**Kick-off: pneumatic specimen grip**

We need an air-closed side-action grip for tensile testing machines: two jaws that hold a flat specimen. Laboratories testing plastics, film and fabric lose time on hand-tightened grips. Our dealers stock one type for many machines and want users to fit the spares.

**Use**
- Pull: 1 kN on dry specimens without slipping, at no more than 6.2 bar.
- Specimens: from thin film to sheet 5 mm thick, including ISO 527-3 strips, up to 25 mm wide and up to 1.5° out of parallel along or across.
- The specimen's mid-plane stays within 0.2 mm of the machine axis at any thickness.
- Specimen tails may run 25 mm past the gripped length.
- Short specimens matter: no more than 5 mm of grip beyond the gripped length on the specimen side.
- Opened and closed at the grip with one finger, 5 N at most; it stays as set.
- 20,000 closings a year for five years, in a dry laboratory at 10 to 40 °C.
- Users change the gripping surfaces with the grip on the machine, within five minutes.

**Fits**
- One grip hangs from the load cell; its twin stands on the base.
- The machine's socket is 12 mm in bore and 25 mm deep. Its 6 mm pin runs front to back, 8 mm from the end of whatever enters.
- Filtered, regulated air comes by hose of 1.6 mm bore. Hose drag disturbs the load cell.
- At most 150 mm wide, 200 mm high with its mounting, and 1.5 kg.

**Business**
- 400 grips a year. Works cost €350, for a list price near €1,400.
- We have CNC turning and milling, assembly and a pressure test bench. Foundries, moulders, sheet-metal shops, heat treaters, grinders, platers and spring makers supply us.

**Design reasoning**

## What the specimen asks of each jaw

Two faces share the 1 kN. Rubber on a dry specimen should give a friction of 0.5, so each face needs 1,000 / (2 × 0.5) = 1,000 N. I aim for 1,400 N, which still holds at 0.36. The jaws must meet for film and open past 5 mm, so I take a 6.4 mm gap: 3.2 mm of travel each.

## Force at the jaws, with nothing hanging below them

| Layout | Sized at 6.2 bar | Result |
|---|---|---|
| A piston behind each jaw | 1,400 N needs a 54 mm bore; with a 5 mm wall it reaches 19 mm past the faces | breaks the 5 mm limit |
| One cylinder above, wedge between the jaws | a 57 mm bore at 2.4:1 and friction 0.15 leaves about 1 kN | no margin, and the wedge stands in the tail's way |
| One cylinder above, two links and two levers | same bore: 1.5 kN before pivot friction | chosen |

One rod drives both levers, so the jaws close together and the specimen stays central.

Air goes above the piston. Air below would need a rod seal, and a 12 mm rod would cost 113 mm² × 0.62 MPa = 70 N. As it is, the underside breathes through the lever slots.

A second hose could open the jaws, but it would drag on the load cell. Four springs do it instead, with about 150 N open and 230 N closed, against an estimated 30 N of seal drag, or 90 N after a rest.

## From piston to jaw

- **Piston.** A 57.2 mm bore gives 2,570 mm² × 0.62 MPa = 1,593 N. The stroke is 7.5 mm.
- **Links.** They are 60 mm between pins and lie 35° below level when open, 29° when closed, so they never lock. Closed, with springs and drag taken off, each pushes 1,333 / (2 × sin 29°) = 1.38 kN.
- **Levers.** The link acts 27.4 mm from the pivot and the nose 21.8 mm: 1.38 × 27.4 / 21.8 = 1.7 kN at the jaw. Open, it is 1.5 kN. I allow about 7% for friction, still to be measured, which leaves 1.4 to 1.6 kN.
- **Lever strength.** At the knee, 7.2 mm wide and 8.4 mm thick, 1.7 kN acts 9.5 mm away: about 230 MPa, easy for hardened 42CrMo4, with at least 900 MPa yield and a fatigue limit near 500 MPa. The 3.5 mm nose radius presses its flat seat at about 1,500 MPa, so both are hardened, and the seat is ground.
- **Pivots.** Link and jaw both push the lever outward: 1.2 + 1.7 = 2.9 kN. With the link's downward push that is 3.0 kN on a 5 mm pin in double shear, 77 MPa.

The lever tops swing out to 61.5 mm from the axis. That sets the wide shoulders, 135 mm across.

## A frame that is pulled open

Both pivots pull outward, so the crown between them is stretched and bent. The rod's bore is therefore blind, with 6 mm of metal under it, part of it a round boss in the throat's roof. I estimate 110 MPa at the boss's root, against 165 MPa yield for heat-treated A356; fatigue isn't worked out yet.

A billet frame would start at about 2.7 kg to leave roughly 0.4 kg. At 400 a year and €350, a sand casting wins. A die-casting tool would have few parts to spread over. Casting asks for a parting at mid-thickness, 1.1° to 2° of draft and 2 mm of stock on the main machined faces.

The throat leaves 32 mm above the faces for the tail.

Four M4 × 30 screws hold the cylinder. Air and specimen load them with (1,593 + 1,000) / 4 = 650 N each, under 3 kN of preload. They stretch over 19 mm, 16 mm of it in clear holes up the cylinder's wall. The stem hangs on a 4 mm cross pin: 1,000 / (2 × 12.6) = 40 MPa.

## Faces that bed on uneven specimens

Each 25 mm square face carries 0.5 mm of rubber and swivels 2°: the right one about a level pin, the left about an upright one. A crowned stub rocks on the floor of its socket, so clamping force bypasses the pin. An O-ring squares the open face. One jaw holder, drilled for both pin directions, serves both sides.

## Switching air at the grip

A valve on the bench would put the control out of reach of the hand at the specimen. I build a three-way valve into the frame as a cartridge carrying both seats; the casting needs no sealing seat of its own.

The toggle lifts a hollow stem. Its tip first shuts the exhaust against a rubber-faced poppet, then lifts the poppet off the inlet. Air and spring press with about 26 N. At 1.8 mm from the pivot, against a finger 18 mm out, that is about 3 N with friction. The lobe rests 17° past centre, so the valve stays on.

Air runs from an M5 barb through the cartridge, a diagonal drilling, a riser through flange and cylinder wall, and in above the piston. Two set screws with thread sealant plug the drillings. There are no cables.

## Materials and processes at 400 a year

| Piece | Material | Process and what it asks |
|---|---|---|
| Frame | A356 | sand cast, heat-treated, milled; draft and stock |
| Cylinder, piston | 6061-T6 | turned; cylinder anodised |
| Stem, piston rod, valve sleeve | stainless 303 | turned |
| Rod bush | phosphor bronze | turned |
| Link | 42CrMo4 | laser cut flat, hardened, eyes ground |
| Lever, jaw holder | 42CrMo4 | milled or turned, hardened, ground; radii in corners |
| Jaw face, face pin | 42CrMo4 | milled or turned from pre-hardened stock |
| Keeper | stainless 304 | laser cut |
| Valve stem, toggle | stainless 420 | turned, toggle head milled; hardened |
| Toggle plate | stainless 420 | milled |
| Poppet | brass C360 | turned |
| Facing, inlet seal | nitrile | cut from sheet |
| Springs | spring steel; 304 in the valve | coiled |

Screws, dowels, O-rings, guide tape, barb, gasket and toggle cap are bought.

## Building and servicing it

1. Bond the bush into the frame, lay the frame on its back, and fit rod, holders, links and levers.
2. Fit keepers, faces and face pins.
3. Add the springs, push on the piston against a gauge between the faces, and drive its screw.
4. Pin the stem into the cylinder and screw the cylinder down.
5. Insert the poppet, then the cartridge with its plate, then plug and barb. Leak test at 6.2 bar.

A 2 mm key removes a face pin, from behind on the right and from below on the left. Two screws release the valve cartridge.

## Check against the brief

| Target | Verdict |
|---|---|
| 1 kN, dry | to be tested; needs friction 0.36 |
| Film to 5 mm, 25 mm wide | met: 0 to 6.4 mm, 25 mm faces |
| Mid-plane within 0.2 mm | to be tested; depends on play |
| 1.5° out of parallel | met: 2° each way, one direction per face |
| 25 mm tail | met: 32 mm high, 1.5 mm beside the toggle's cap |
| 5 mm beyond the faces | met: 3 mm |
| 150 × 200 mm | met: 135 × 174 mm |
| 1.5 kg | to be weighed; estimate 1.25 kg |
| Socket and pin | met: 12 mm stem, 30 mm free, 6.1 mm hole 8 mm from its end |
| Hose | met: one, 1.6 mm bore |
| Hangs or stands | to be tested; springs less estimated drag leave 60 N to open, the whole grip weighs about 12 N |
| Spares fitted by users | to be tried: one key for faces, two screws for the valve |
| 5 N finger force, stays set | to be tested; about 3 N |
| 100,000 closings | to be tested, once the frame's fatigue is worked out |
| Dry, 10 to 40 °C | met: nitrile seals, good for about -30 to 100 °C; blackened steel |
| Face change in five minutes | to be tested |
| €350 at 400 a year | not costed; served by the cast frame, single cylinder and common jaw holder |

Known limits:
- Losing air frees the specimen. The buyer must say whether it may; if not, the inlet needs a check valve.
- Oily specimens slip sooner; the brief asks only for dry ones.
- The frame will not last endlessly at full pressure. If sand-cast A356 can't bear 110 MPa 100,000 times, the boss's root must be thickened.
- When off, the toggle's cap ends about 1.5 mm from the edge of a 25 mm wide tail, so long tails must go in straight. If that hinders users, the toggle must be shortened, at more finger force.

design.py (build123d, millimetres) builds the pieces and their assembly, and ends with product, the parts list, where each made piece names the folder of its shop programs. Its other words: bodies: what moves as one, the first standing still; joins: how the copies of a body hold; joints: a tree, each at 0 in the pose drawn; holds_by: the pair that keeps a setting, or hand, or load; flexible: thin and springy; stops: copies that meet at the end of a range; loops: pins that close a linkage; followers: pushed along until they touch; springs: their two ends; order: each copy with the way it comes from, and how far; show: about six seconds of the product at work; stands: false if it is held, hung or bolted down; mounted: what a wall, door or bench holds; along: threaded on before the wire is fixed; part_of: the larger machine; in_place: wound, tied or threaded where it sits; carries: the load of its use; yearly: how many are made in a year; spec: the ratings, loads, sizes and flows of such a product; drives: what moves each axis; tools: tool points with their payload. Part 1 of 2:

FILE: design.py
"""Pneumatic side-action grip for a tensile testing machine: closed by air at up to 6.2 bar, opened by springs.

Air above the piston drives it down; two links spread the tops of two levers, whose noses push the jaws together.
"""
from math import acos, asin, atan2, cos, degrees, hypot, pi, radians, sin, sqrt, tan

from build123d import *


# Frame casting, parted at y = 0
WIDTH, SHOULDER_Z, SLOPE = 135, 75.2, 16
WEB, SWELL_D, BOSS_D, JAW_Z = 18, 29, 31, 15.5
THROAT_W, THROAT_H, THROAT_Z = 50.4, 30.8, 46.8
ROOF_BOSS_D, ROOF_BOSS_LOW, ROOF_BOSS_TAPER = 21.4, 60, 20  # cast on under the rod's blind bore; its root bears the frame's highest stress, 110 MPa at full pressure and load
FLANGE_D, FLANGE_LOW, FLANGE_TOP = 79.2, 82.8, 90.5
LAND_X, LAND_Z = 40.4, 83.9
VALVE_BOSS_W, VALVE_BOSS_LOW, VALVE_BOSS_TOP = 19.8, 71, 82
VALVE_BOSS_FRONT, VALVE_BOSS_BACK = -39.3, -16.5
DRAFT, SMALL_DRAFT, STOCK = 2, 1.1, 2  # draft in degrees and machining stock
BLEND_R, CORNER_R, ROOT_R, EDGE_R = 4, 2.5, 1.2, 0.8
SWELL_BLEND_R, ROOF_BLEND_R = 10, 2.4

# Frame, machined
BOSS_GAP, NOTCH_D = 16.4, 7
ENTRY_W = 6  # notch through which a face pin is screwed in
PIVOT_X, PIVOT_Z, PIVOT_D = 42, 37.5, 5
SCREW_PCD, SCREW_SEAT_Z, SCREW_SEAT_D, SCREW_CLEAR_D = 67, 87.3, 7.5, 4.5
SCREW_L, SCREW_FREE = 30, 16  # the flange screws stretch in clear holes up the cylinder's wall, and so keep their 3 kN
JAW_BORE, JAW_MOUTH_D, JAW_MOUTH_X = 20, 21, 47
SLOT_W, SLOT_START, SLOT_END, SLOT_DEPTH = 8.8, 3, 62, 23  # lever slot, measured down the flank from the shoulder
TUNNEL_END, TUNNEL_DEPTH = 21, 37  # way of the link
SHELF_Z, WELL_IN, WELL_OUT, WELL_FLOOR = 78.5, 13.5, 35, 71  # where the links pass through the flange
SPIGOT_H, DOWEL_D, DOWEL_Y, DOWEL_DEPTH = 4, 3, 34, 4
HUB_ROOM_D, HUB_ROOM_Z, HEAD_ROOM_D = 25, 85, 19  # room for the piston's hub and the rod's head
BUSH_D, BUSH_LOW, BUSH_H, SHANK_ROOM_D, ROD_FLOOR = 15, 70, 12, 12.5, 66

CYLINDER_H, STEM_D, STEM_TOP, CLEVIS_D, CLEVIS_Z = 43.5, 12, 174, 6, 166
BORE, BORE_DEPTH = 57.2, 37.5
HUB_D, HUB_H, STEM_SEAT, CROSS_PIN_D, CROSS_PIN_Z = 26, 10, 13, 4, 138.5
STEM_FLOAT = 0.3  # the stem stands off the floor of its seat, so that the cross pin alone sets its height and turn

# Air way: valve, diagonal drilling, riser through flange and cylinder wall, cross drilling in the roof
VALVE_Y, BARB_Z, BARB_SEAT_Y, BARB_SEAT_D = -29, 81, -38.9, 8
DIAGONAL, DIAGONAL_Z, CORNER_FACE, CORNER_TOP = 45, 73.3, 11.4, 76.3
ROOF_HOLE_Z, RISER_ANGLE = 130.7, 10
BARB_HEX, BARB_HEX_H = 6.35, 3.6
BARB_THREAD, GASKET_T, GASKET_SET = 5, 1.5, 1.2  # the gasket free and squeezed
OUTLET_D, RISER_R, RISER_D, WALL_RISER_D, ENTRY_R = 1.5, 34.5, 2, 3.5, 24.5
JOINT_SEAL_D, JOINT_SEAL_DEPTH = 6, 0.75

# Piston, rod and return springs
SHANK_D, ROD_LOW, BREATHER_D = 12, 75.2, 2  # the rod's guide, vented along its axis
ROD_D, ROD_HEAD_Z, ROD_FORK_Z, ROD_ROOT_R = 18, 92.8, 91.5, 0.4
ROD_SPOT_D, ROD_SPOT_Y = 5, 7  # lead-in of the links' pins
PISTON_D, PISTON_HUB_D, PISTON_LOW = 56.8, 24, 95  # the hub slides over the links' pins and keeps them in
HUB_SLOT_W, HUB_SLOT_TOP, PISTON_SCREW_Z, PISTON_SCREW_Y = 6, 102, 108, 11.3
CROWN_LOW, CROWN_H, PAD_D = 113, 14, 20  # the pad stops against the roof
GROOVE_W, BAND_GROOVE_D, BAND_AT, SEAL_GROOVE_D, SEAL_AT = 4, 54.2, 2, 52, 8
SPRING_R, SPRING_POCKET_D, SPRING_SEAT_Z, SPRING_TOP_Z = 19, 10.5, 91, 124
SPRING = dict(wire=1.2, outer=10, active_coils=12, free_length=47.5)  # four give 150 N open and 230 N closed, against 30 N of seal drag, 90 N after a rest

# Links and levers
LINK_L, LINK_W, LINK_T, LINK_PIN_D, ROD_PIN_X = 60, 7, 4, 4, 4.5
LEVER_T, LEVER_EYE, LEVER_EYE_R, LEVER_HUB_R, NOSE_R = 8.4, (11.5, 25), 4.5, 7, 3.5
KNEE, KNEE_R, NECK, NECK_R = (0.6, -12.5), 3.6, (-0.3, -21), 2.7
LEVER_BLEND_R, LEVER_CHAMFER, LINK_FORK_W, LINK_FORK_DEPTH = 3.5, 0.4, 4.3, 4.5

# Jaws
GAP, FACE, FACE_T = 6.4, 25, 4.4
FACING_T = 0.5  # smooth black rubber, bonded on within the face's thickness
FACE_PIN_D, FACE_PIN_X, FACE_PIN_MOUTH_D = 3, 10.8, 4
PIN_HEAD_D, PIN_HEAD_H, PIN_SEAT_Y, PIN_THREAD_L, PIN_KEY, PIN_KEY_DEPTH = 4.5, 2.4, 7.2, 5.5, 2, 1.3
STUB_D, STUB_HOLE_D, SOCKET_D, SOCKET_DEPTH, SOCKET_R = 9.7, 3.2, 10, 6, 0.4  # the pin is free in the stub, and takes no clamping force
CROWN_R, STUB_LEAD = 25, 0.8  # the stub's crowned end rocks on the floor of the socket
FACE_RING, FACE_CORD, FACE_RECESS_D, FACE_RECESS = 9.5, 1.5, 15.7, 0.9  # an O-ring behind the face holds it square
SWIVEL_GAP, SWIVEL = 0.35, 2  # room behind a face, and its swivel each way in degrees
HOLDER_FORK_W, NOSE_PLAY = 8.7, 0.15
KEEPER_L, KEEPER_W, KEEPER_T, KEEPER_PITCH = 19.2, 6, 2, 13.6

# Toggle valve
PLATE_L, PLATE_W, PLATE_H, PLATE_R, PLATE_BOW = 18.4, 11, 4, 1.5, 1.8
PLATE_HOLE, PLATE_PITCH, CHANNEL_W = 7.6, 13, 15
COLLAR_D, COLLAR_H, NOSE_TIP_D, NOSE_H, TOGGLE_SLOT_W = 10.2, 2.2, 5.2, 1.7, 3
KEY_Y, KEY_H, CHANNEL_R = 4.3, 1, 4  # a ridge in the plate keys the flat of the collar
POCKET_L, POCKET_R = 5.8, 1  # room for the toggle's head in the sleeve
TOGGLE_Z, TOGGLE_LEAN, TOGGLE_D, TOGGLE_T, TOGGLE_L = 69.9, 30, 2.2, 2.8, 26
CAP_D, CAP_AT, CAP_L = 4.7, 8.7, 18.4
TOGGLE_HUB_R, TOGGLE_PIN_D = 1.55, 1.5
HEEL_R, HEEL_LOW, HEEL_ROOT_R = 3.5, 2.9, 1.1  # at each end of the throw a heel lands flat on the roof of the sleeve's slot

# The valve is a cartridge that carries both its seats. Spring and supply shut the poppet on the sleeve's lip, and the cylinder vents through the hollow stem.
# The toggle lifts the stem, whose tip first shuts on the poppet and then raises it; neither seat depends on where the toggle stops.
LOBE_AT, LOBE_R, PAST_CENTRE = 2.95, 0.4, 17  # the lobe bears along its width on the stem's flat sole, and rests past centre with the air on
VALVE_BORE, VALVE_BORE_TOP = 8.5, 85
SLEEVE_BORE, SLEEVE_FLOOR, SLEEVE_SLOT_TOP, SEAT_Z, SEAT_BORE, SEAT_D = 5.7, 71, TOGGLE_Z, 80, 6.1, 6.7
SLEEVE_GROOVE_D, SLEEVE_GROOVES, SLEEVE_NECK_D, SLEEVE_LAND = 7, (0, 6), 7.4, 0.5
RING_GROOVE_W, SLEEVE_PORT_D, SLEEVE_PORT_Z = 1.3, 1, 75.8
FOOT_H, FOOT_GROOVE_AT, FOOT_GROOVE_D = 2.7, 0.8, 4
TIP_D, TIP_GAP, VENT_D, VENT_MOUTH_D = 2.8, 0.2, 1.2, 2
POPPET_D, POPPET_H, POPPET_POCKET_D, POPPET_POCKET = 8.3, 3.4, 5, 2
DISC_D, DISC_T, DISC_RECESS, DISC_SET = 7.2, 1, 0.5, 0.1  # the rubber disc of the poppet, and how far the lip sinks into it
VALVE_SPRING = dict(wire=0.5, outer=4.6, active_coils=3, free_length=6.5)  # 5.6 N on the shut poppet
STEM_SPRING = dict(wire=0.4, outer=4.4, active_coils=3, free_length=8)  # 3.8 N on the stem

# Fits on diameter; a pressed dowel takes the undersize dowel reamer
RUN, SLIP, CLOSE, UNDER = 0.05, 0.1, 0.03, 0.02
EYE_UNDER = 0.01  # the lever's thin, hardened eye is ground to a lighter press fit

# Lead-in chamfers, large and small; radius in hardened corners; clearance hole for M2.5
LEAD, BREAK, QUENCH_R, SMALL_CLEAR_D = 0.5, 0.3, 0.5, 2.7

# Lengths of the pins
EYE_PIN_L, ROD_PIN_L, FACE_PIN_L, CROSS_PIN_L, TOGGLE_PIN_L = 8, 12, 16.8, 24, 10

# Tapped holes: diameter, pitch, depth of thread and depth drilled
FLANGE_THREAD, PLATE_THREAD, KEEPER_THREAD = (4, 0.7, 28, 30.5), (2.5, 0.45, 5, 6.5), (2.5, 0.45, 5.5, 7)
PORT_THREAD, CORNER_THREAD, ROOF_THREAD = (5, 0.8, 4.7, 7.5), (2.5, 0.45, 3.2, 5), (3, 0.5, 3.9, 16.5)
PISTON_THREAD, FACE_PIN_PITCH = (4, 0.7), 0.5  # both are tapped through

# Sizes that follow
TOP = FLANGE_TOP + CYLINDER_H
STEM_LOW = TOP + HUB_H - STEM_SEAT + STEM_FLOAT
ROD_L = CROWN_LOW - ROD_LOW
PISTON_H = FLANGE_TOP + BORE_DEPTH - PISTON_LOW
PLATE_LOW = VALVE_BOSS_LOW - PLATE_H
LEVER_ARM = PIVOT_Z - JAW_Z
JAW_TRAVEL = GAP / 2
LEVER_SWING = degrees(asin(JAW_TRAVEL / LEVER_ARM))
HOLDER_NOSE = JAW_TRAVEL + FACE_T + SWIVEL_GAP
STUB_L = SWIVEL_GAP + SOCKET_DEPTH
HOLDER_FLOOR = PIVOT_X - NOSE_R - HOLDER_NOSE
HOLDER_L = HOLDER_FLOOR + 2 * NOSE_R + NOSE_PLAY
POINT = 1 / tan(radians(59))  # height of a drill's point for each millimetre of radius
POPPET_LOW = SEAT_Z - DISC_SET + DISC_T - DISC_RECESS
VALVE_SPRING_LOW = POPPET_LOW + POPPET_H - POPPET_POCKET
VALVE_SPRING_L = VALVE_BORE_TOP + (VALVE_BORE - VALVE_SPRING["outer"]) / 2 * POINT - VALVE_SPRING_LOW
DIAGONAL_WAY = Vector(sin(radians(DIAGONAL)), -cos(radians(DIAGONAL)), 0)
RISER_WAY = Vector(sin(radians(RISER_ANGLE)), -cos(radians(RISER_ANGLE)), 0)
RISER = RISER_WAY * RISER_R
CORNER = Vector(0, VALVE_Y, DIAGONAL_Z) + DIAGONAL_WAY * CORNER_FACE
HOLDER_PIN_TURNS = (0, -90)
SPRING_SEATS = [(SPRING_R * cos(radians(a)), SPRING_R * sin(radians(a))) for a in range(45, 360, 90)]
FLANGE_SCREWS = [(SCREW_PCD / 2 * cos(radians(a)), SCREW_PCD / 2 * sin(radians(a))) for a in range(45, 360, 90)]


def linkage(swing):
    """With the right lever swung so far toward closed: x and z of its eye, and the height of the rod's pin."""
    eye = Vector(*LEVER_EYE).rotate(Axis.Z, -swing)
    x, z = PIVOT_X + eye.X, PIVOT_Z + eye.Y
    return x, z, z + sqrt(LINK_L**2 - (x - ROD_PIN_X) ** 2)


def foot_height(lean):
    """Height of the valve stem's sole when the toggle's lobe leans so far from upright."""
    return TOGGLE_Z + LOBE_AT * cos(radians(lean)) + LOBE_R


FOOT_Z = foot_height(2 * TOGGLE_LEAN - PAST_CENTRE)
VALVE_LIFT = foot_height(0) - FOOT_Z
VALVE_STEM_L = SEAT_Z - DISC_SET - TIP_GAP - FOOT_Z
STEM_SPRING_L = VALVE_STEM_L + TIP_GAP - FOOT_H
EYE_X, EYE_Z, ROD_PIN_Z = linkage(0)
STROKE = ROD_PIN_Z - linkage(LEVER_SWING)[2]
LINK_SLOPE, LINK_SLOPE_CLOSED = (degrees(acos((linkage(swing)[0] - ROD_PIN_X) / LINK_L)) for swing in (0, LEVER_SWING))


def half_section(points):
    """The sketch of a turned piece, from its corners as (radius, height)."""
    with BuildSketch(Plane.XZ) as section:
        Polygon(*points, align=None)
    return section.sketch


def tangents(a, ra, b, rb):
    """The corners of the strip that joins two circles tangentially."""
    way, lean = atan2(b[1] - a[1], b[0] - a[0]), acos((ra - rb) / hypot(b[0] - a[0], b[1] - a[1]))
    return [(c[0] + r * cos(way + s * lean), c[1] + r * sin(way + s * lean)) for c, r, s in ((a, ra, 1), (a, ra, -1), (b, rb, -1), (b, rb, 1))]


def drilled(at, into, d, depth):
    """A blind hole with the drill's point, from its mouth."""
    with BuildPart(mode=Mode.PRIVATE) as hole:
        revolve(half_section([(0, 0), (d / 2, 0), (d / 2, depth), (0, depth + d / 2 * POINT)]), Axis.Z)
    return Plane(at, z_dir=into) * hole.part


def tapped(at, into, d, pitch, thread, depth):
    """A tapped hole: the thread at its major diameter, and the tap drill's hole beyond it."""
    with BuildPart(mode=Mode.PRIVATE) as hole:
        core = (d - pitch) / 2
        revolve(half_section([(0, 0), (d / 2, 0), (d / 2, thread), (core, thread), (core, depth), (0, depth + core * POINT)]), Axis.Z)
    return Plane(at, z_dir=into) * hole.part


def lead_in(at, into, d):
    """The countersink at the mouth of a pin's hole."""
    with BuildPart(mode=Mode.PRIVATE) as cone:
        revolve(half_section([(0, 0), (d / 2 + BREAK, 0), (0, d / 2 + BREAK)]), Axis.Z)
    return Plane(at, z_dir=into) * cone.part


def flank(side):
    """The plane of the right (1) or left (-1) flank: x runs down it from the shoulder, z points outward."""
    s, c = sin(radians(SLOPE)), cos(radians(SLOPE))
    return Plane((side * WIDTH / 2, 0, SHOULDER_Z), x_dir=(-side * s, 0, -c), z_dir=(side * c, 0, -s))


def on_throat_rim(edge):
    """Whether an edge lies where the throat meets the front or the back."""
    p = edge.position_at(0.5)
    return abs(p.Y) > WEB / 2 - 0.1 and abs(hypot(max(abs(p.X) - (THROAT_W - THROAT_H) / 2, 0), p.Z - THROAT_Z) - THROAT_H / 2) < 0.4


def on_roof_boss_root(edge):
    """Whether an edge lies where the round boss meets the roof of the throat."""
    points = [edge.position_at(t) for t in (0.2, 0.8)]
    return all(0 < hypot(p.X, p.Y) - ROOF_BOSS_D / 2 < 2 and abs(p.Z - THROAT_Z - THROAT_H / 2) < 0.3 and abs(p.Y) > 0.01 for p in points)


def on_outer_rim(edge):
    """Whether an edge lies where a shoulder or flank meets the front or the back."""
    p = edge.position_at(0.5)
    return abs(p.Y) > WEB / 2 - 0.1 and abs(p.X) > LAND_X + 3


def frame_casting():
    """The frame as it leaves the sand, with stock on the flange, under the valve boss and between the jaw bosses."""
    slope, lean = tan(radians(SLOPE)), tan(radians(SMALL_DRAFT))
    cast_top, rim = FLANGE_TOP + SPIGOT_H + STOCK, FLANGE_D / 2 + 1
    with BuildPart() as casting:
        # Web and jaw bosses
        with BuildSketch(Plane.YZ) as section:
            with Locations((0, JAW_Z)):
                Circle(BOSS_D / 2)
                Rectangle(WEB, FLANGE_TOP, align=(Align.CENTER, Align.MIN))
            fillet(section.vertices().filter_by(lambda v: JAW_Z + 1 < v.Y < BOSS_D), BLEND_R)
        extrude(amount=WIDTH, both=True)
        # Swelling round the rod's bore
        with BuildSketch(Plane.XY.offset(THROAT_Z)) as swell:
            Circle(SWELL_D / 2)
            Rectangle(THROAT_W, WEB)
            fillet(swell.vertices().filter_by(lambda v: abs(v.X) < SWELL_D / 2 - 1), SWELL_BLEND_R)
        extrude(amount=FLANGE_TOP - THROAT_Z)
        # Shoulders and flanks, with the land where they meet the flange
        with BuildSketch(Plane.XZ):
            foot = LAND_X + 1.3
            right = [(WIDTH / 2 - (SHOULDER_Z + 5) * slope, -5), (WIDTH / 2, SHOULDER_Z), (foot, SHOULDER_Z + (WIDTH / 2 - foot) * slope), (LAND_X, LAND_Z)]
            Polygon(*right, *[(-x, z) for x, z in reversed(right)], align=None)
        extrude(amount=BOSS_D / 2 + 1, both=True, taper=DRAFT, mode=Mode.INTERSECT)
        fillet(casting.edges().filter_by(on_outer_rim), EDGE_R)
        # Throat
        for side in (1, -1):
            with BuildSketch(Plane.XZ):
                with Locations((0, THROAT_Z)):
                    SlotOverall(THROAT_W, THROAT_H)
            extrude(amount=side * BOSS_D / 2, taper=-SMALL_DRAFT, mode=Mode.SUBTRACT)
        fillet(casting.edges().filter_by(on_throat_rim), EDGE_R)
        # Round boss in the throat's roof
        with BuildPart():
            with BuildSketch(Plane.YZ):
                top, edge = ROOF_BOSS_LOW + 4, ROOF_BOSS_LOW + ROOF_BOSS_D * lean
                Polygon((0, ROOF_BOSS_LOW), (ROOF_BOSS_D, edge), (ROOF_BOSS_D, top), (-ROOF_BOSS_D, top), (-ROOF_BOSS_D, edge), align=None)
            extrude(amount=ROOF_BOSS_D, both=True)
            with BuildSketch(Plane.XY.offset(ROOF_BOSS_LOW)):
                Circle(ROOF_BOSS_D / 2)
            extrude(amount=top - ROOF_BOSS_LOW, taper=-ROOF_BOSS_TAPER, mode=Mode.INTERSECT)
        fillet(casting.edges().filter_by(on_roof_boss_root), ROOF_BLEND_R)
        with BuildSketch(Plane.XY.offset(-1)):
            half = BOSS_GAP / 2 - STOCK
            Polygon((half, 0), (half + 1, BOSS_D), (-half - 1, BOSS_D), (-half, 0), (-half - 1, -BOSS_D), (half + 1, -BOSS_D), align=None)
        extrude(amount=THROAT_Z, mode=Mode.SUBTRACT)
        # Flange and valve boss
        with BuildPart():
            with BuildSketch(Plane.YZ) as disc:
                low, high = FLANGE_LOW + rim * lean, cast_top - rim * lean
                Polygon((0, FLANGE_LOW), (rim, low), (rim, high), (0, cast_top), (-rim, high), (-rim, low), align=None)
                with Locations((0, FLANGE_LOW)):
                    Rectangle(WEB, 8)
                fillet(disc.vertices().filter_by(lambda v: abs(abs(v.X) - WEB / 2) < 0.1 and v.Y > FLANGE_LOW), ROOT_R)
            extrude(amount=rim, both=True)
            with BuildSketch(Plane.XZ) as boss:
                with Locations((0, VALVE_BOSS_LOW - STOCK)):
                    Rectangle(VALVE_BOSS_W, SCREW_SEAT_Z - VALVE_BOSS_LOW + STOCK, align=(Align.CENTER, Align.MIN))
                with Locations((0, FLANGE_LOW + 0.05)):
                    Rectangle(VALVE_BOSS_W + 4 * CORNER_R, 6, align=(Align.CENTER, Align.MIN))
                fillet(boss.vertices().filter_by(lambda v: abs(v.X) < VALVE_BOSS_W / 2 + 1 and v.Y > VALVE_BOSS_TOP), CORNER_R)
            extrude(amount=rim, taper=SMALL_DRAFT)
            with BuildPart(mode=Mode.INTERSECT):
                with Locations((0, 0, THROAT_Z)):
                    Cylinder(FLANGE_D / 2, cast_top, align=(Align.CENTER, Align.CENTER, Align.MIN))
                with Locations((0, VALVE_BOSS_FRONT, VALVE_BOSS_TOP)):
                    Box(2 * VALVE_BOSS_W, 2, THROAT_Z, align=(Align.CENTER, Align.MAX, Align.MAX), mode=Mode.SUBTRACT)
                    Box(VALVE_BOSS_W + 1, 5, THROAT_H, align=(Align.CENTER, Align.MIN, Align.MAX))
    return casting.part


def make_frame():
    with BuildPart() as frame:
        add(frame_casting())
        # Flange face, with the spigot that centres the cylinder
        with Locations((0, 0, FLANGE_TOP)):
            Cylinder(FLANGE_D, FLANGE_TOP, align=(Align.CENTER, Align.CENTER, Align.MIN), mode=Mode.SUBTRACT)
            r = (BORE - SLIP) / 2
            add(revolve(half_section([(0, 0), (r, 0), (r, SPIGOT_H - LEAD), (r - LEAD, SPIGOT_H), (0, SPIGOT_H)]), Axis.Z, mode=Mode.PRIVATE))
        # Blind bore for the rod, its bush and the piston's hub; seats of the return springs
        top = FLANGE_TOP + SPIGOT_H
        for d, floor in ((SHANK_ROOM_D, ROD_FLOOR), (BUSH_D, BUSH_LOW), (HEAD_ROOM_D, BUSH_LOW + BUSH_H), (HUB_ROOM_D, HUB_ROOM_Z)):
            with Locations((0, 0, floor)):
                Cylinder(d / 2, top - floor, align=(Align.CENTER, Align.CENTER, Align.MIN), mode=Mode.SUBTRACT)
        add(lead_in((0, 0, BUSH_LOW + BUSH_H), (0, 0, -1), BUSH_D), mode=Mode.SUBTRACT)
        with Locations(*[(x, y, SPRING_SEAT_Z) for x, y in SPRING_SEATS]):
            Cylinder(SPRING_POCKET_D / 2, SPIGOT_H, align=(Align.CENTER, Align.CENTER, Align.MIN), mode=Mode.SUBTRACT)
        # Ways of links and levers
        with BuildSketch(Plane.XY.offset(SHELF_Z)):
            SlotOverall(2 * WELL_OUT, SLOT_W)
        extrude(amount=FLANGE_TOP, mode=Mode.SUBTRACT)
        with BuildSketch(Plane.XY.offset(WELL_FLOOR)):
            with GridLocations(WELL_IN + WELL_OUT, 0, 2, 1):
                SlotOverall(WELL_OUT - WELL_IN, SLOT_W)
        extrude(amount=FLANGE_TOP, mode=Mode.SUBTRACT)
        for side in (1, -1):
            for end, depth in ((SLOT_END, SLOT_DEPTH), (TUNNEL_END, TUNNEL_DEPTH)):
                with BuildSketch(flank(side).offset(1)):
                    with Locations(((SLOT_START + end) / 2, 0)):
                        SlotOverall(end - SLOT_START, SLOT_W)
                extrude(amount=-depth - 1, mode=Mode.SUBTRACT)
            with BuildSketch(flank(side)):
                with Locations(((SLOT_START + SLOT_END) / 2, 0)):
                    SlotOverall(SLOT_END - SLOT_START + 2 * LEAD, SLOT_W + 2 * LEAD)
            extrude(amount=-2 * LEAD, taper=45, mode=Mode.SUBTRACT)
        # Jaw bores, the gap between the bosses, and the notch that shows the tip of the right face pin
        with Locations((0, 0, JAW_Z)):
            Cylinder(JAW_BORE / 2, WIDTH, rotation=(0, 90, 0), mode=Mode.SUBTRACT)
            Box(BOSS_GAP, 2 * BOSS_D, BOSS_D + 4, mode=Mode.SUBTRACT)
        for side in (1, -1):
            add(drilled((side * WIDTH / 2, 0, JAW_Z), (-side, 0, 0), JAW_MOUTH_D, WIDTH / 2 - JAW_MOUTH_X), mode=Mode.SUBTRACT)
        with BuildSketch(Plane.XZ):
            with Locations((BOSS_GAP / 2, JAW_Z)):
                Circle(NOTCH_D / 2)
        extrude(amount=BOSS_D, mode=Mode.SUBTRACT)
        # The right face pin is screwed in from behind and the left one from below
        for plane in (Plane((0, 0, JAW_Z), x_dir=(1, 0, 0), z_dir=(0, 1, 0)), Plane((0, 0, JAW_Z), x_dir=(-1, 0, 0), z_dir=(0, 0, -1))):
            with BuildSketch(plane):
                with Locations((FACE_PIN_X / 2, 0)):
                    SlotCenterToCenter(FACE_PIN_X, ENTRY_W)
            extrude(amount=BOSS_D, mode=Mode.SUBTRACT)
        # Lever pivots, whose pins are pressed in from the back
        for side in (1, -1):
            add(lead_in((side * PIVOT_X, WEB / 2, PIVOT_Z), (0, -1, 0), PIVOT_D), mode=Mode.SUBTRACT)
        with Locations(*[(side * PIVOT_X, 0, PIVOT_Z) for side in (1, -1)]):
            Cylinder((PIVOT_D - UNDER) / 2, BOSS_D, rotation=(90, 0, 0), mode=Mode.SUBTRACT)
        # Flange screws and dowel
        with Locations(*[(x, y, SCREW_SEAT_Z) for x, y in FLANGE_SCREWS]):
            Cylinder(SCREW_CLEAR_D / 2, 10, mode=Mode.SUBTRACT)
            Cylinder(SCREW_SEAT_D / 2, 10, align=(Align.CENTER, Align.CENTER, Align.MAX), mode=Mode.SUBTRACT)
        add(drilled((0, DOWEL_Y, FLANGE_TOP), (0, 0, -1), DOWEL_D - UNDER, DOWEL_DEPTH + 1), mode=Mode.SUBTRACT)
        add(lead_in((0, DOWEL_Y, FLANGE_TOP), (0, 0, -1), DOWEL_D), mode=Mode.SUBTRACT)
        # Valve boss: underside, corner and seat of the barb
        with Locations((0, VALVE_BOSS_BACK, VALVE_BOSS_LOW)):
            Box(2 * VALVE_BOSS_W, BOSS_D, 2 * STOCK, align=(Align.CENTER, Align.MAX, Align.MAX), mode=Mode.SUBTRACT)
        with Locations(Pos(CORNER.X, CORNER.Y, CORNER_TOP) * Rot(0, 0, DIAGONAL)):
            Box(12, 6, 10, align=(Align.CENTER, Align.MAX, Align.MAX), mode=Mode.SUBTRACT)
        with BuildSketch(Plane.XZ.offset(-BARB_SEAT_Y)):
            with Locations((0, BARB_Z)):
                Circle(BARB_SEAT_D / 2)
        extrude(amount=3, mode=Mode.SUBTRACT)
        # Bore of the valve cartridge
        mouth, up = (0, VALVE_Y, VALVE_BOSS_LOW), (0, 0, 1)
        add(drilled(mouth, up, VALVE_BORE, VALVE_BORE_TOP - VALVE_BOSS_LOW), mode=Mode.SUBTRACT)
        add(lead_in(mouth, up, VALVE_BORE), mode=Mode.SUBTRACT)
        for side in (1, -1):
            add(tapped((side * PLATE_PITCH / 2, VALVE_Y, VALVE_BOSS_LOW), up, *PLATE_THREAD), mode=Mode.SUBTRACT)
        # Inlet port M5, diagonal drilling and riser
        port = (0, BARB_SEAT_Y, BARB_Z)
        add(tapped(port, (0, 1, 0), *PORT_THREAD), mode=Mode.SUBTRACT)
        add(tapped(CORNER, -DIAGONAL_WAY, *CORNER_THREAD), mode=Mode.SUBTRACT)
        add(drilled(CORNER, -DIAGONAL_WAY, OUTLET_D, CORNER_FACE - VALVE_BORE / 4), mode=Mode.SUBTRACT)
        add(drilled((RISER.X, RISER.Y, FLANGE_TOP), (0, 0, -1), RISER_D, FLANGE_TOP - DIAGONAL_Z), mode=Mode.SUBTRACT)
        with Locations((RISER.X, RISER.Y, FLANGE_TOP)):
            Cylinder(JOINT_SEAL_D / 2, 2 * JOINT_SEAL_DEPTH, mode=Mode.SUBTRACT)
    return frame.part


def cylinder_outside():
    r, hub = FLANGE_D / 2, HUB_D / 2
    return [(r - 0.3, 0), (r, 0.3), (r, CYLINDER_H - LEAD), (r - LEAD, CYLINDER_H), (hub, CYLINDER_H), (hub, CYLINDER_H + HUB_H - 1), (hub - 1, CYLINDER_H + HUB_H)]


def cylinder_bore():
    return [(BORE / 2, BORE_DEPTH), (BORE / 2, 1.4), (BORE / 2 + 0.6, 0)]


def stem_seat():
    top = CYLINDER_H + HUB_H
    return [(STEM_D / 2 + LEAD, top), (STEM_D / 2, top - LEAD), (STEM_D / 2, top - STEM_SEAT)]


def make_cylinder():
    with BuildPart() as cylinder:
        revolve(half_section([*cylinder_outside(), *stem_seat(), (0, CYLINDER_H + HUB_H - STEM_SEAT), (0, BORE_DEPTH), *cylinder_bore()]), Axis.Z)
        for x, y in FLANGE_SCREWS:
            add(tapped((x, y, 0), (0, 0, 1), *FLANGE_THREAD), mode=Mode.SUBTRACT)
            add(drilled((x, y, 0), (0, 0, 1), SCREW_CLEAR_D, SCREW_FREE), mode=Mode.SUBTRACT)
        add(drilled((0, DOWEL_Y, 0), (0, 0, 1), DOWEL_D + SLIP, DOWEL_DEPTH + 1), mode=Mode.SUBTRACT)
        with Locations((0, 0, CROSS_PIN_Z - FLANGE_TOP)):
            Cylinder((CROSS_PIN_D - UNDER) / 2, 2 * HUB_D, rotation=(0, 90, 0), mode=Mode.SUBTRACT)
        add(lead_in((0, DOWEL_Y, 0), (0, 0, 1), DOWEL_D + SLIP), mode=Mode.SUBTRACT)
        add(lead_in((HUB_D / 2, 0, CROSS_PIN_Z - FLANGE_TOP), (-1, 0, 0), CROSS_PIN_D), mode=Mode.SUBTRACT)
        # Air way: up the wall, in through the roof and down onto the piston
        level = ROOF_HOLE_Z - FLANGE_TOP
        add(drilled(RISER, (0, 0, 1), WALL_RISER_D, level), mode=Mode.SUBTRACT)
        add(tapped(RISER_WAY * FLANGE_D / 2 + (0, 0, level), -RISER_WAY, *ROOF_THREAD), mode=Mode.SUBTRACT)
        add(drilled(RISER_WAY * ENTRY_R + (0, 0, BORE_DEPTH), (0, 0, 1), WALL_RISER_D, level - BORE_DEPTH), mode=Mode.SUBTRACT)
    return cylinder.part


def stem_outline():
    r, length = (STEM_D - CLOSE) / 2, STEM_TOP - STEM_LOW
    return [(r - LEAD, 0), (r, 1), (r, length - 0.8), (r - 0.8, length)]


def make_stem():
    with BuildPart() as stem:
        revolve(half_section([(0, 0), *stem_outline(), (0, STEM_TOP - STEM_LOW)]), Axis.Z)
        with Locations((0, 0, CLEVIS_Z - STEM_LOW)):
            Cylinder((CLEVIS_D + SLIP) / 2, 2 * STEM_D, rotation=(90, 0, 0), mode=Mode.SUBTRACT)
        with Locations((0, 0, CROSS_PIN_Z - STEM_LOW)):
            Cylinder((CROSS_PIN_D + SLIP) / 2, 2 * STEM_D, rotation=(0, 90, 0), mode=Mode.SUBTRACT)
        add(lead_in((0, -STEM_D / 2, CLEVIS_Z - STEM_LOW), (0, 1, 0), CLEVIS_D + SLIP), mode=Mode.SUBTRACT)
        add(lead_in((STEM_D / 2, 0, CROSS_PIN_Z - STEM_LOW), (-1, 0, 0), CROSS_PIN_D + SLIP), mode=Mode.SUBTRACT)
    return stem.part


def piston_outline():
    r, hub, low = PISTON_D / 2, PISTON_HUB_D / 2, CROWN_LOW - PISTON_LOW
    grooves = [p for d, at in ((BAND_GROOVE_D, low + BAND_AT), (SEAL_GROOVE_D, low + SEAL_AT)) for p in ((r, at), (d / 2, at), (d / 2, at + GROOVE_W), (r, at + GROOVE_W))]
    top = low + CROWN_H
    return [(hub - LEAD, 0), (hub, LEAD), (hub, low), (r - LEAD, low), (r, low + LEAD), *grooves, (r, top - 1), (r - 0.4, top), (PAD_D / 2, top), (PAD_D / 2, PISTON_H)]


def piston_socket():
    return [(ROD_D / 2, CROWN_LOW - PISTON_LOW), (ROD_D / 2, 2 * LEAD), (ROD_D / 2 + 2 * LEAD, 0)]


def make_piston():
    with BuildPart() as piston:
        revolve(half_section([*piston_outline(), (0, PISTON_H), (0, CROWN_LOW - PISTON_LOW), *piston_socket()]), Axis.Z)
        Box(2 * PISTON_HUB_D, HUB_SLOT_W, 2 * (HUB_SLOT_TOP - PISTON_LOW), mode=Mode.SUBTRACT)
        with Locations(*[(x, y, SPRING_TOP_Z - PISTON_LOW) for x, y in SPRING_SEATS]):
            Cylinder(SPRING_POCKET_D / 2, CROWN_H, align=(Align.CENTER, Align.CENTER, Align.MAX), mode=Mode.SUBTRACT)
        for x, y in SPRING_SEATS:
            add(lead_in((x, y, CROWN_LOW - PISTON_LOW), (0, 0, 1), SPRING_POCKET_D), mode=Mode.SUBTRACT)
        with Locations(Pos(0, -PISTON_SCREW_Y, PISTON_SCREW_Z - PISTON_LOW) * Rot(90, 0, 0)):
            Cylinder(SCREW_SEAT_D / 2, 2, align=(Align.CENTER, Align.CENTER, Align.MIN), mode=Mode.SUBTRACT)
            Cylinder(SCREW_CLEAR_D / 2, PISTON_HUB_D / 2, mode=Mode.SUBTRACT)
    return piston.part


def rod_outline():
    """From the bottom: the shank that runs in the bush, and the head."""
    shank, r, head = (SHANK_D - RUN) / 2, (ROD_D - RUN) / 2, ROD_HEAD_Z - ROD_LOW
    return [(shank - LEAD, 0), (shank, LEAD), (shank, head), (r - BREAK, head), (r, head + BREAK), (r, ROD_L - LEAD), (r - LEAD, ROD_L)]


def make_piston_rod():
    with BuildPart() as rod:
        revolve(half_section([(0, 0), *rod_outline(), (0, ROD_L)]), Axis.Z)
        fillet(rod.edges().filter_by(GeomType.CIRCLE).filter_by_position(Axis.Z, ROD_HEAD_Z - ROD_LOW, ROD_HEAD_Z - ROD_LOW).sort_by(SortBy.RADIUS)[0], ROD_ROOT_R)
        with Locations((0, 0, ROD_FORK_Z - ROD_LOW)):
            Box(2 * ROD_D, LINK_FORK_W, ROD_L, align=(Align.CENTER, Align.CENTER, Align.MIN), mode=Mode.SUBTRACT)
            Cylinder(BREATHER_D / 2, ROD_L, mode=Mode.SUBTRACT)
        # Lead-ins for the links, down both mouths of the fork
        with BuildSketch(Plane.XY.offset(ROD_HEAD_Z - ROD_LOW)):
            with GridLocations(ROD_D, 0, 2, 1):
                RegularPolygon(LINK_FORK_W / 2 + 2 * LEAD, 4)
        extrude(amount=ROD_L, mode=Mode.SUBTRACT)
        with Locations(*[(side * ROD_PIN_X, 0, ROD_PIN_Z - ROD_LOW) for side in (1, -1)]):
            Cylinder((LINK_PIN_D + RUN) / 2, 2 * ROD_D, rotation=(90, 0, 0), mode=Mode.SUBTRACT)
        for side in (1, -1):
            add(drilled((side * ROD_PIN_X, -ROD_D, ROD_PIN_Z - ROD_LOW), (0, 1, 0), ROD_SPOT_D, ROD_D - ROD_SPOT_Y), mode=Mode.SUBTRACT)
        with BuildSketch(Plane.XZ):
            with Locations((0, PISTON_SCREW_Z - ROD_LOW)):
                Circle(PISTON_THREAD[0] / 2)
        extrude(amount=ROD_D, mode=Mode.SUBTRACT)
    return rod.part


def make_rod_bush():
    with BuildPart() as bush:
        r, bore = (BUSH_D - RUN) / 2, SHANK_D / 2
        revolve(half_section([(bore, 0), (r - 0.3, 0), (r, 1), (r, BUSH_H - 0.3), (r - 0.3, BUSH_H), (bore + LEAD, BUSH_H), (bore, BUSH_H - LEAD)]), Axis.Z)
    return bush.part


def coil(spring, length):
    with BuildPart() as tube:
        with BuildSketch():
            Circle(spring["outer"] / 2)
            Circle(spring["outer"] / 2 - spring["wire"], mode=Mode.SUBTRACT)
        extrude(amount=length)
    return tube.part


def make_return_spring():
    return coil(SPRING, SPRING_TOP_Z - SPRING_SEAT_Z)


def make_valve_spring():
    return coil(VALVE_SPRING, VALVE_SPRING_L)


def make_stem_spring():
    return coil(STEM_SPRING, STEM_SPRING_L)


def make_link():
    with BuildPart() as link:
        with BuildSketch():
            with Locations((LINK_L / 2, 0)):
                SlotCenterToCenter(LINK_L, LINK_W)
        extrude(amount=LINK_T)
        with Locations((0, 0), (LINK_L, 0)):
            Hole((LINK_PIN_D + RUN) / 2)
        for x in (0, LINK_L):
            add(lead_in((x, 0, LINK_T), (0, 0, -1), LINK_PIN_D), mode=Mode.SUBTRACT)
    return link.part


def lever_outline():
    """About the pivot, with x outward and y up: the eye above, the neck and the round nose below."""
    hub, eye, knee, neck = ((0, 0), LEVER_HUB_R), (LEVER_EYE, LEVER_EYE_R), (KNEE, KNEE_R), (NECK, NECK_R)
    with BuildSketch() as outline:
        for centre, r in (hub, eye, ((0, -LEVER_ARM), NOSE_R)):
            with Locations(centre):
                Circle(r)
        Polygon(*reversed(tangents(*hub, *eye)), align=None)
        (a, b, c, d), (e, f) = tangents(*hub, *knee), tangents(*knee, *neck)[2:]
        Polygon(a, d, f, e, c, b, align=None)
        fillet(outline.vertices().filter_by(lambda v: NECK[1] < v.Y < KNEE[1] + 0.1), LEVER_BLEND_R)
    return outline.sketch


def make_lever():
    with BuildPart() as lever:
        extrude(lever_outline(), LEVER_T)
        chamfer(lever.edges().filter_by(Axis.Z, reverse=True), LEVER_CHAMFER)
        for (x, y), d, fit in (((0, 0), PIVOT_D, RUN), (LEVER_EYE, LINK_PIN_D, -EYE_UNDER)):
            with Locations((x, y)):
                Hole((d + fit) / 2)
            add([lead_in((x, y, LEVER_T), (0, 0, -1), d), lead_in((x, y, 0), (0, 0, 1), d)], mode=Mode.SUBTRACT)
        with BuildSketch(Plane.YZ):
            with Locations((LEVER_EYE[1] - LINK_FORK_DEPTH, LEVER_T / 2)):
                RectangleRounded(LEVER_ARM, LINK_FORK_W, QUENCH_R, align=(Align.MIN, Align.CENTER))
        extrude(amount=LEVER_ARM, mode=Mode.SUBTRACT)
    return lever.part


def holder_outline(r=(JAW_BORE - RUN) / 2):
    return [(r - BREAK, 0), (r, BREAK), (r, HOLDER_L - BREAK), (r - BREAK, HOLDER_L)]


def make_jaw_holder():
    """One holder serves both sides: it is drilled for a level and for an upright face pin."""
    with BuildPart() as holder:
        r = SOCKET_D / 2
        revolve(half_section([*holder_outline(), (0, HOLDER_L), (0, SOCKET_DEPTH), (r, SOCKET_DEPTH), (r, BREAK), (r + BREAK, 0)]), Axis.Z)
        fillet(holder.edges().filter_by(GeomType.CIRCLE).filter_by_position(Axis.Z, SOCKET_DEPTH, SOCKET_DEPTH), SOCKET_R)
        # For each pin: the seat of its head, a reamed hole in the near wall and a thread in the far one
        for turn in HOLDER_PIN_TURNS:
            seat = Plane(Rot(0, 0, turn) * Pos(0, PIN_SEAT_Y, FACE_PIN_X - HOLDER_NOSE) * Rot(-90, 0, 0))
            with BuildSketch(seat):
                with Locations((0, ENTRY_W / 2)):
                    SlotCenterToCenter(ENTRY_W, PIN_HEAD_D + LEAD, rotation=90)
            extrude(amount=JAW_BORE, mode=Mode.SUBTRACT)
            add(drilled(seat.origin, -seat.z_dir, FACE_PIN_D + RUN, PIN_SEAT_Y), mode=Mode.SUBTRACT)
            add(drilled(seat.origin, -seat.z_dir, FACE_PIN_D, JAW_BORE), mode=Mode.SUBTRACT)
            add(lead_in(seat.origin, -seat.z_dir, FACE_PIN_D), mode=Mode.SUBTRACT)
            add(lead_in(seat.origin - seat.z_dir * (PIN_SEAT_Y + JAW_BORE / 2), seat.z_dir, FACE_PIN_MOUTH_D - 2 * BREAK), mode=Mode.SUBTRACT)
        with BuildSketch(Plane.YZ) as fork:
            half = [(HOLDER_FORK_W / 2, HOLDER_FLOOR), (HOLDER_FORK_W / 2, HOLDER_L - BREAK), (HOLDER_FORK_W / 2 + BREAK, HOLDER_L)]
            Polygon(*half, *[(-y, z) for y, z in reversed(half)], align=None)
            fillet(fork.vertices().group_by(Axis.Y)[0], QUENCH_R)
        extrude(amount=JAW_BORE, both=True, mode=Mode.SUBTRACT)
        for side in (1, -1):
            add(tapped((0, side * KEEPER_PITCH / 2, HOLDER_L), (0, 0, -1), *KEEPER_THREAD), mode=Mode.SUBTRACT)
    return holder.part


def make_keeper():
    with BuildPart() as keeper:
        with BuildSketch():
            SlotOverall(KEEPER_L, KEEPER_W)
        extrude(amount=KEEPER_T)
        with GridLocations(KEEPER_PITCH, 0, 2, 1):
            Hole(SMALL_CLEAR_D / 2)
    return keeper.part


def make_jaw_face():
    """With z = 0 on the steel, under the facing."""
    back = FACE_T - FACING_T
    with BuildPart() as face:
        Box(FACE, FACE, back, align=(Align.CENTER, Align.CENTER, Align.MIN))
        with Locations((0, 0, back - FACE_RECESS)):
            Cylinder(FACE_RECESS_D / 2, FACE_RECESS, align=(Align.CENTER, Align.CENTER, Align.MIN), mode=Mode.SUBTRACT)
            Cylinder(STUB_D / 2, FACE_RECESS + STUB_L, align=(Align.CENTER, Align.CENTER, Align.MIN))
        fillet(face.edges().filter_by(GeomType.CIRCLE).group_by(Axis.Z)[0], QUENCH_R)
        chamfer(face.edges().sort_by(Axis.Z)[-1], STUB_LEAD)
        with Locations((0, 0, back + STUB_L - CROWN_R)):
            Cylinder(CROWN_R, 2 * FACE, rotation=(90, 0, 0), mode=Mode.INTERSECT)
        pin = FACE_PIN_X - JAW_TRAVEL - FACING_T
        with Locations((0, 0, pin)):
            Cylinder(STUB_HOLE_D / 2, FACE, rotation=(90, 0, 0), mode=Mode.SUBTRACT)
        add(lead_in((0, STUB_D / 2, pin), (0, -1, 0), STUB_HOLE_D), mode=Mode.SUBTRACT)
    return face.part


def make_jaw_facing():
    with BuildPart() as facing:
        Box(FACE, FACE, FACING_T, align=(Align.CENTER, Align.CENTER, Align.MIN))
    return facing.part


def face_pin_outline():
    """From the tip, with z = 0 under the head."""
    r, head = FACE_PIN_D / 2, PIN_HEAD_D / 2
    return [(r - LEAD, -FACE_PIN_L), (r, LEAD - FACE_PIN_L), (r, 0), (head, 0), (head, PIN_HEAD_H - BREAK), (head - BREAK, PIN_HEAD_H)]


def make_face_pin():
    """A plain pin with an M3 tip, which a 2 mm key takes out to change the face."""
    with BuildPart() as pin:
        revolve(half_section([(0, -FACE_PIN_L), *face_pin_outline(), (0, PIN_HEAD_H)]), Axis.Z)
        add(drilled((0, 0, PIN_HEAD_H), (0, 0, -1), PIN_KEY, PIN_KEY_DEPTH + 0.2), mode=Mode.SUBTRACT)
        with BuildSketch(Plane.XY.offset(PIN_HEAD_H)):
            RegularPolygon(PIN_KEY / 2, 6, major_radius=False)
        extrude(amount=-PIN_KEY_DEPTH, mode=Mode.SUBTRACT)
    return pin.part


def sleeve_outline():
    """From the nose up, with z = 0 on top of the collar: nose, collar, seal groove, the neck that feeds the outlet, seal groove, and the lip of the inlet seat."""
    land, groove, neck = (VALVE_BORE - RUN) / 2, SLEEVE_GROOVE_D / 2, SLEEVE_NECK_D / 2
    (a, b), (c, d) = ((at, at + RING_GROOVE_W) for at in SLEEVE_GROOVES)
    return [(NOSE_TIP_D / 2, -COLLAR_H - NOSE_H), ((PLATE_HOLE - SLIP) / 2, -COLLAR_H), (COLLAR_D / 2, -COLLAR_H), (COLLAR_D / 2, a), (groove, a), (groove, b),
            (land, b), (land, b + SLEEVE_LAND), (neck, b + SLEEVE_LAND), (neck, c - SLEEVE_LAND), (land, c - SLEEVE_LAND), (land, c), (groove, c), (groove, d),
            (land, d), (land, d + SLEEVE_LAND), (SEAT_D / 2, SEAT_Z - VALVE_BOSS_LOW)]


def sleeve_bore():
    r, top = SLEEVE_BORE / 2, SEAT_Z - VALVE_BOSS_LOW
    return [(SEAT_BORE / 2, top), (r, top - 0.6), (r, SLEEVE_FLOOR - VALVE_BOSS_LOW)]


def make_valve_sleeve():
    with BuildPart() as sleeve:
        revolve(half_section([(0, -COLLAR_H - NOSE_H), *sleeve_outline(), *sleeve_bore(), (0, SLEEVE_FLOOR - VALVE_BOSS_LOW)]), Axis.Z)
        with Locations((0, 0, SLEEVE_SLOT_TOP - VALVE_BOSS_LOW)):
            Box(TOGGLE_SLOT_W, 2 * COLLAR_D, COLLAR_D, align=(Align.CENTER, Align.CENTER, Align.MAX), mode=Mode.SUBTRACT)
        with BuildSketch():
            RectangleRounded(TOGGLE_SLOT_W, POCKET_L, POCKET_R)
        extrude(amount=COLLAR_H, both=True, mode=Mode.SUBTRACT)
        with Locations((0, KEY_Y, KEY_H + SLIP - COLLAR_H)):
            Box(COLLAR_D, COLLAR_D, COLLAR_D, align=(Align.CENTER, Align.MIN, Align.MAX), mode=Mode.SUBTRACT)
        with Locations((0, 0, TOGGLE_Z - VALVE_BOSS_LOW)):
            Cylinder((TOGGLE_PIN_D + RUN) / 2, 2 * COLLAR_D, rotation=(0, 90, 0), mode=Mode.SUBTRACT)
        with Locations((0, 0, SLEEVE_PORT_Z - VALVE_BOSS_LOW)):
            Cylinder(SLEEVE_PORT_D / 2, 2 * COLLAR_D, rotation=(0, 90, 0), mode=Mode.SUBTRACT)
    return sleeve.part

def valve_stem_outline():
    """From the sole: the foot with its seal groove, and the tip."""
    r, groove, high = (SLEEVE_BORE - SLIP) / 2, FOOT_GROOVE_D / 2, FOOT_GROOVE_AT + RING_GROOVE_W
    return [(r - 0.2, 0), (r, 0.2), (r, FOOT_GROOVE_AT), (groove, FOOT_GROOVE_AT), (groove, high), (r, high), (r, FOOT_H), (TIP_D / 2, FOOT_H), (TIP_D / 2, VALVE_STEM_L)]


def make_valve_stem():
    with BuildPart() as stem:
        mouth = (VENT_MOUTH_D - VENT_D) / 2
        revolve(half_section([*valve_stem_outline(), (VENT_MOUTH_D / 2, VALVE_STEM_L), (VENT_D / 2, VALVE_STEM_L - mouth), (VENT_D / 2, 0)]), Axis.Z)
    return stem.part


def poppet_outline():
    r = POPPET_D / 2
    return [(r, 0), (r, POPPET_H - BREAK), (r - BREAK, POPPET_H)]


def make_poppet():
    with BuildPart() as poppet:
        recess, pocket, floor = (DISC_D + SLIP) / 2, POPPET_POCKET_D / 2, POPPET_H - POPPET_POCKET
        revolve(half_section([(0, DISC_RECESS), (recess, DISC_RECESS), (recess, 0), *poppet_outline(), (pocket, POPPET_H), (pocket, floor), (0, floor)]), Axis.Z)
    return poppet.part


def make_inlet_seal():
    with BuildPart() as disc:
        Cylinder(DISC_D / 2, DISC_T, align=(Align.CENTER, Align.CENTER, Align.MIN))
    return disc.part


def toggle_head():
    """About the pin, with the handle toward -y: two heels whose flat tops lie level at the ends of the throw, hub and lobe."""
    lean, drop = radians(PAST_CENTRE - TOGGLE_LEAN), HEEL_R * tan(radians(TOGGLE_LEAN))
    lobe = (LOBE_AT * sin(lean), LOBE_AT * cos(lean))
    with BuildSketch() as head:
        Circle(HEEL_R)
        Polygon((0, 0), (-HEEL_R, -drop), (-HEEL_R, -HEEL_LOW), (HEEL_R, -HEEL_LOW), (HEEL_R, -drop), align=None, mode=Mode.INTERSECT)
        Circle(TOGGLE_HUB_R)
        fillet(head.vertices().filter_by(lambda v: -TOGGLE_HUB_R < v.Y < -0.1), HEEL_ROOT_R)
        with Locations(lobe):
            Circle(LOBE_R)
        Polygon(*reversed(tangents((0, 0), TOGGLE_HUB_R, lobe, LOBE_R)), align=None)
    return head.sketch


def make_toggle():
    with BuildPart() as toggle:
        extrude(Plane.YZ * toggle_head(), TOGGLE_T / 2, both=True)
        Cylinder(TOGGLE_D / 2, TOGGLE_L, align=(Align.CENTER, Align.CENTER, Align.MAX))
        chamfer(toggle.edges().sort_by(Axis.Z)[0], 0.3)
        Cylinder((TOGGLE_PIN_D + RUN) / 2, 2 * TOGGLE_T, rotation=(0, 90, 0), mode=Mode.SUBTRACT)
    return toggle.part


def plate_outline():
    """Straight in front and bowed at the back."""
    x, y = PLATE_L / 2, PLATE_W / 2
    with BuildSketch() as outline:
        with BuildLine():
            Polyline((-x, y - PLATE_BOW), (-x, -y), (x, -y), (x, y - PLATE_BOW))
            ThreePointArc((x, y - PLATE_BOW), (0, y), (-x, y - PLATE_BOW))
        make_face()
        fillet(outline.vertices(), PLATE_R)
    return outline.sketch


def make_toggle_plate():
    with BuildPart() as plate:
        extrude(plate_outline(), PLATE_H)
        with Locations((0, 0, PLATE_H)):
            Box(CHANNEL_W, 2 * PLATE_W, 2 * (COLLAR_H - KEY_H), mode=Mode.SUBTRACT)
        with BuildSketch(Plane.XY.offset(PLATE_H)):
            with Locations((0, KEY_Y + SLIP)):
                RectangleRounded(CHANNEL_W, 2 * PLATE_W, CHANNEL_R, align=(Align.CENTER, Align.MAX))
        extrude(amount=-COLLAR_H, mode=Mode.SUBTRACT)
        Hole(PLATE_HOLE / 2)
        with GridLocations(PLATE_PITCH, 0, 2, 1):
            Hole(SMALL_CLEAR_D / 2)
    return plate.part


# Bought parts
def cap_screw(d, length, head_d, key, knurl=0):
    with BuildPart() as screw:
        r, head, tip = d / 2, head_d / 2, 0.12 * d
        revolve(half_section([(0, -length), (r - tip, -length), (r, tip - length), (r, 0), (head, 0), (head, 0.9 * d), (0.9 * head, d), (0, d)]), Axis.Z)
        with BuildSketch(Plane.XY.offset(d)):
            RegularPolygon(key / 2, 6, major_radius=False)
        extrude(amount=-0.55 * d, mode=Mode.SUBTRACT)
        if knurl:
            with PolarLocations(head, knurl):
                Box(0.2, 0.2, 2 * d, rotation=(0, 0, 45), mode=Mode.SUBTRACT)
    return screw.part


def button_screw(d, length, head_d, head_h, key):
    with BuildPart() as screw:
        r, head, tip, rim = d / 2, head_d / 2, 0.12 * d, 0.15 * head_h
        with BuildSketch(Plane.XZ):
            with BuildLine():
                Polyline((0.4 * head, head_h), (0, head_h), (0, -length), (r - tip, -length), (r, tip - length), (r, 0), (head, 0), (head, rim))
                RadiusArc((head, rim), (0.4 * head, head_h), -head)
            make_face()
        revolve(axis=Axis.Z)
        with BuildSketch(Plane.XY.offset(head_h)):
            RegularPolygon(key / 2, 6, major_radius=False)
        extrude(amount=-0.6 * head_h, mode=Mode.SUBTRACT)
    return screw.part


def set_screw(d, length, key):
    with BuildPart() as screw:
        r, tip = d / 2, 0.12 * d
        revolve(half_section([(0, -length), (r - tip, -length), (r, tip - length), (r, 0), (0, 0)]), Axis.Z)
        with BuildSketch():
            RegularPolygon(key / 2, 6, major_radius=False)
        extrude(amount=-0.39 * length, mode=Mode.SUBTRACT)
    return screw.part


def dowel(d, length):
    with BuildPart() as pin:
        Cylinder(d / 2, length, align=(Align.CENTER, Align.CENTER, Align.MIN))
        chamfer(pin.edges().filter_by(GeomType.CIRCLE), d / 10)
    return pin.part


def o_ring(bore, cord):
    with BuildPart() as ring:
        Torus((bore + cord) / 2, cord / 2)
    return ring.part


def flat_ring(bore, outside, height):
    with BuildPart() as ring:
        Cylinder(outside / 2, height, align=(Align.CENTER, Align.CENTER, Align.MIN))
        Hole(bore / 2)
    return ring.part


def make_hose_barb():
    """M5 barb for hose of 1.6 mm bore, on a quarter-inch hexagon."""
    with BuildPart() as barb:
        with BuildSketch():
            RegularPolygon(BARB_HEX / 2, 6, major_radius=False, rotation=40)
        extrude(amount=BARB_HEX_H)
        revolve(half_section([(0, 0), (4, 0), (4, BARB_HEX_H - 0.7), (BARB_HEX / 2 - 0.2, BARB_HEX_H), (0, BARB_HEX_H)]), Axis.Z, mode=Mode.INTERSECT)
        nipple = [(1.5, 0), (1.2, 0.4), (1.05, 2.6), (1.2, 2.6), (1.02, 4.3), (1.18, 4.3), (0.85, 7.3), (0, 7.3)]
        revolve(half_section([(0, -BARB_THREAD), (2, -BARB_THREAD), (2.5, 0.5 - BARB_THREAD), (2.5, 0), (1.5, 0), *[(r, BARB_HEX_H + z) for r, z in nipple]]), Axis.Z)
        Hole(0.6)
    return barb.part


def make_toggle_cap():
    with BuildPart() as cap:
        Cylinder(CAP_D / 2, CAP_L, align=(Align.CENTER, Align.CENTER, Align.MAX))
        fillet(cap.edges().sort_by(Axis.Z)[0], 1.5)
        fillet(cap.edges().sort_by(Axis.Z)[-1], 0.4)
        Cylinder((TOGGLE_D - SLIP) / 2, 2 * (TOGGLE_L - CAP_AT), mode=Mode.SUBTRACT)
    return cap.part


def along_y(x, z, length):
    """The place of a pin that lies from front to back, centred on the parting."""
    return Pos(x, length / 2, z) * Rot(90, 0, 0)


if __name__ == "__main__":
    link, lever, holder, keeper, face = make_link(), make_lever(), make_jaw_holder(), make_keeper(), make_jaw_face()
    pivot_pin, eye_pin, rod_pin = dowel(PIVOT_D, WEB), dowel(LINK_PIN_D, EYE_PIN_L), dowel(LINK_PIN_D, ROD_PIN_L)
    facing, face_pin, face_ring = make_jaw_facing(), make_face_pin(), o_ring(FACE_RING, FACE_CORD)
    return_spring, sleeve_seal = make_return_spring(), o_ring(SLEEVE_GROOVE_D, 1)
    flange_screw, plate_screw, keeper_screw = cap_screw(4, SCREW_L, 7, 3), cap_screw(2.5, 8, 4.5, 2, knurl=28), button_screw(2.5, 6, 4.7, 1.4, 1.5)
    sides = [Rot(0, 0, 0), Rot(0, 0, 180)]  # right, then left
    jaws = [side * Pos(0, 0, JAW_Z) * Rot(0, 90, 0) for side in sides]
    swivels = [jaw * Rot(0, 0, turn) for jaw, turn in zip(jaws, HOLDER_PIN_TURNS)]
    keepers = [jaw * Pos(0, 0, HOLDER_NOSE + HOLDER_L) * Rot(0, 0, 90) for jaw in jaws]
    valve = Pos(0, VALVE_Y, 0)
    toggle = valve * Pos(0, 0, TOGGLE_Z) * Rot(TOGGLE_LEAN, 0, 0)
    port = Pos(0, BARB_SEAT_Y, BARB_Z) * Rot(90, 0, 0)
    assembly = Compound(children=[
        make_frame(),  # Frame-1
        Pos(0, 0, FLANGE_TOP) * make_cylinder(),  # Cylinder-1
        Pos(0, 0, STEM_LOW) * make_stem(),  # Stem-1
        Pos(-CROSS_PIN_L / 2, 0, CROSS_PIN_Z) * Rot(0, 90, 0) * dowel(CROSS_PIN_D, CROSS_PIN_L),  # Cross pin-1
        *[Pos(x, y, SCREW_SEAT_Z) * Rot(180, 0, 0) * flange_screw for x, y in FLANGE_SCREWS],  # Flange screw
        Pos(0, DOWEL_Y, FLANGE_TOP - DOWEL_DEPTH) * dowel(DOWEL_D, 2 * DOWEL_DEPTH),  # Flange dowel-1
        Pos(RISER.X, RISER.Y, FLANGE_TOP - JOINT_SEAL_DEPTH / 2) * o_ring(4, 1),  # Joint seal-1
        Plane(RISER_WAY * (FLANGE_D / 2 - 0.05) + (0, 0, ROOF_HOLE_Z), z_dir=RISER_WAY).location * set_screw(3, 3, 1.5),  # Roof plug screw-1
        Plane(CORNER, z_dir=DIAGONAL_WAY).location * set_screw(2.5, 2.5, 1.3),  # Valve plug screw-1
        Pos(0, 0, BUSH_LOW) * make_rod_bush(),  # Rod bush-1
        *[Pos(x, y, SPRING_SEAT_Z) * return_spring for x, y in SPRING_SEATS],  # Return spring
        Pos(0, 0, ROD_LOW) * make_piston_rod(),  # Piston rod-1
        Pos(0, 0, PISTON_LOW) * make_piston(),  # Piston-1
        Pos(0, -PISTON_SCREW_Y, PISTON_SCREW_Z) * Rot(90, 0, 0) * cap_screw(4, 8, 7, 3),  # Piston screw-1
        Pos(0, 0, CROWN_LOW + SEAL_AT + GROOVE_W / 2) * o_ring(SEAL_GROOVE_D, 3),  # Piston seal-1
        Pos(0, 0, CROWN_LOW + BAND_AT + RUN) * flat_ring(BAND_GROOVE_D, BORE - RUN, GROOVE_W - SLIP),  # Guide band-1
        *[side * along_y(ROD_PIN_X, ROD_PIN_Z, ROD_PIN_L) * rod_pin for side in sides],  # Rod pin
        *[side * along_y(EYE_X, EYE_Z, LINK_T) * Rot(0, 0, 180 - LINK_SLOPE) * link for side in sides],  # Link
        *[side * along_y(EYE_X, EYE_Z, EYE_PIN_L) * eye_pin for side in sides],  # Eye pin
        *[side * along_y(PIVOT_X, PIVOT_Z, LEVER_T) * lever for side in sides],  # Lever
        *[side * along_y(PIVOT_X, PIVOT_Z, WEB) * pivot_pin for side in sides],  # Pivot pin
        *[jaw * Pos(0, 0, HOLDER_NOSE) * holder for jaw in jaws],  # Jaw holder
        *[place * keeper for place in keepers],  # Keeper
        *[place * Pos(x * KEEPER_PITCH / 2, 0, KEEPER_T) * keeper_screw for place in keepers for x in (1, -1)],  # Keeper screw
        *[place * Pos(0, 0, JAW_TRAVEL + FACING_T) * face for place in swivels],  # Jaw face
        *[place * Pos(0, 0, JAW_TRAVEL) * facing for place in swivels],  # Jaw facing
        *[place * Pos(0, 0, HOLDER_NOSE - (SWIVEL_GAP + FACE_RECESS) / 2) * face_ring for place in swivels],  # Face ring
        *[place * Pos(0, PIN_SEAT_Y, FACE_PIN_X) * Rot(-90, 0, 0) * face_pin for place in swivels],  # Face pin
        valve * Pos(0, 0, VALVE_BOSS_LOW) * make_valve_sleeve(),  # Valve sleeve-1
        *[valve * Pos(0, 0, VALVE_BOSS_LOW + at + RING_GROOVE_W / 2) * sleeve_seal for at in SLEEVE_GROOVES],  # Sleeve seal
        valve * Pos(0, 0, FOOT_Z) * make_valve_stem(),  # Valve stem-1
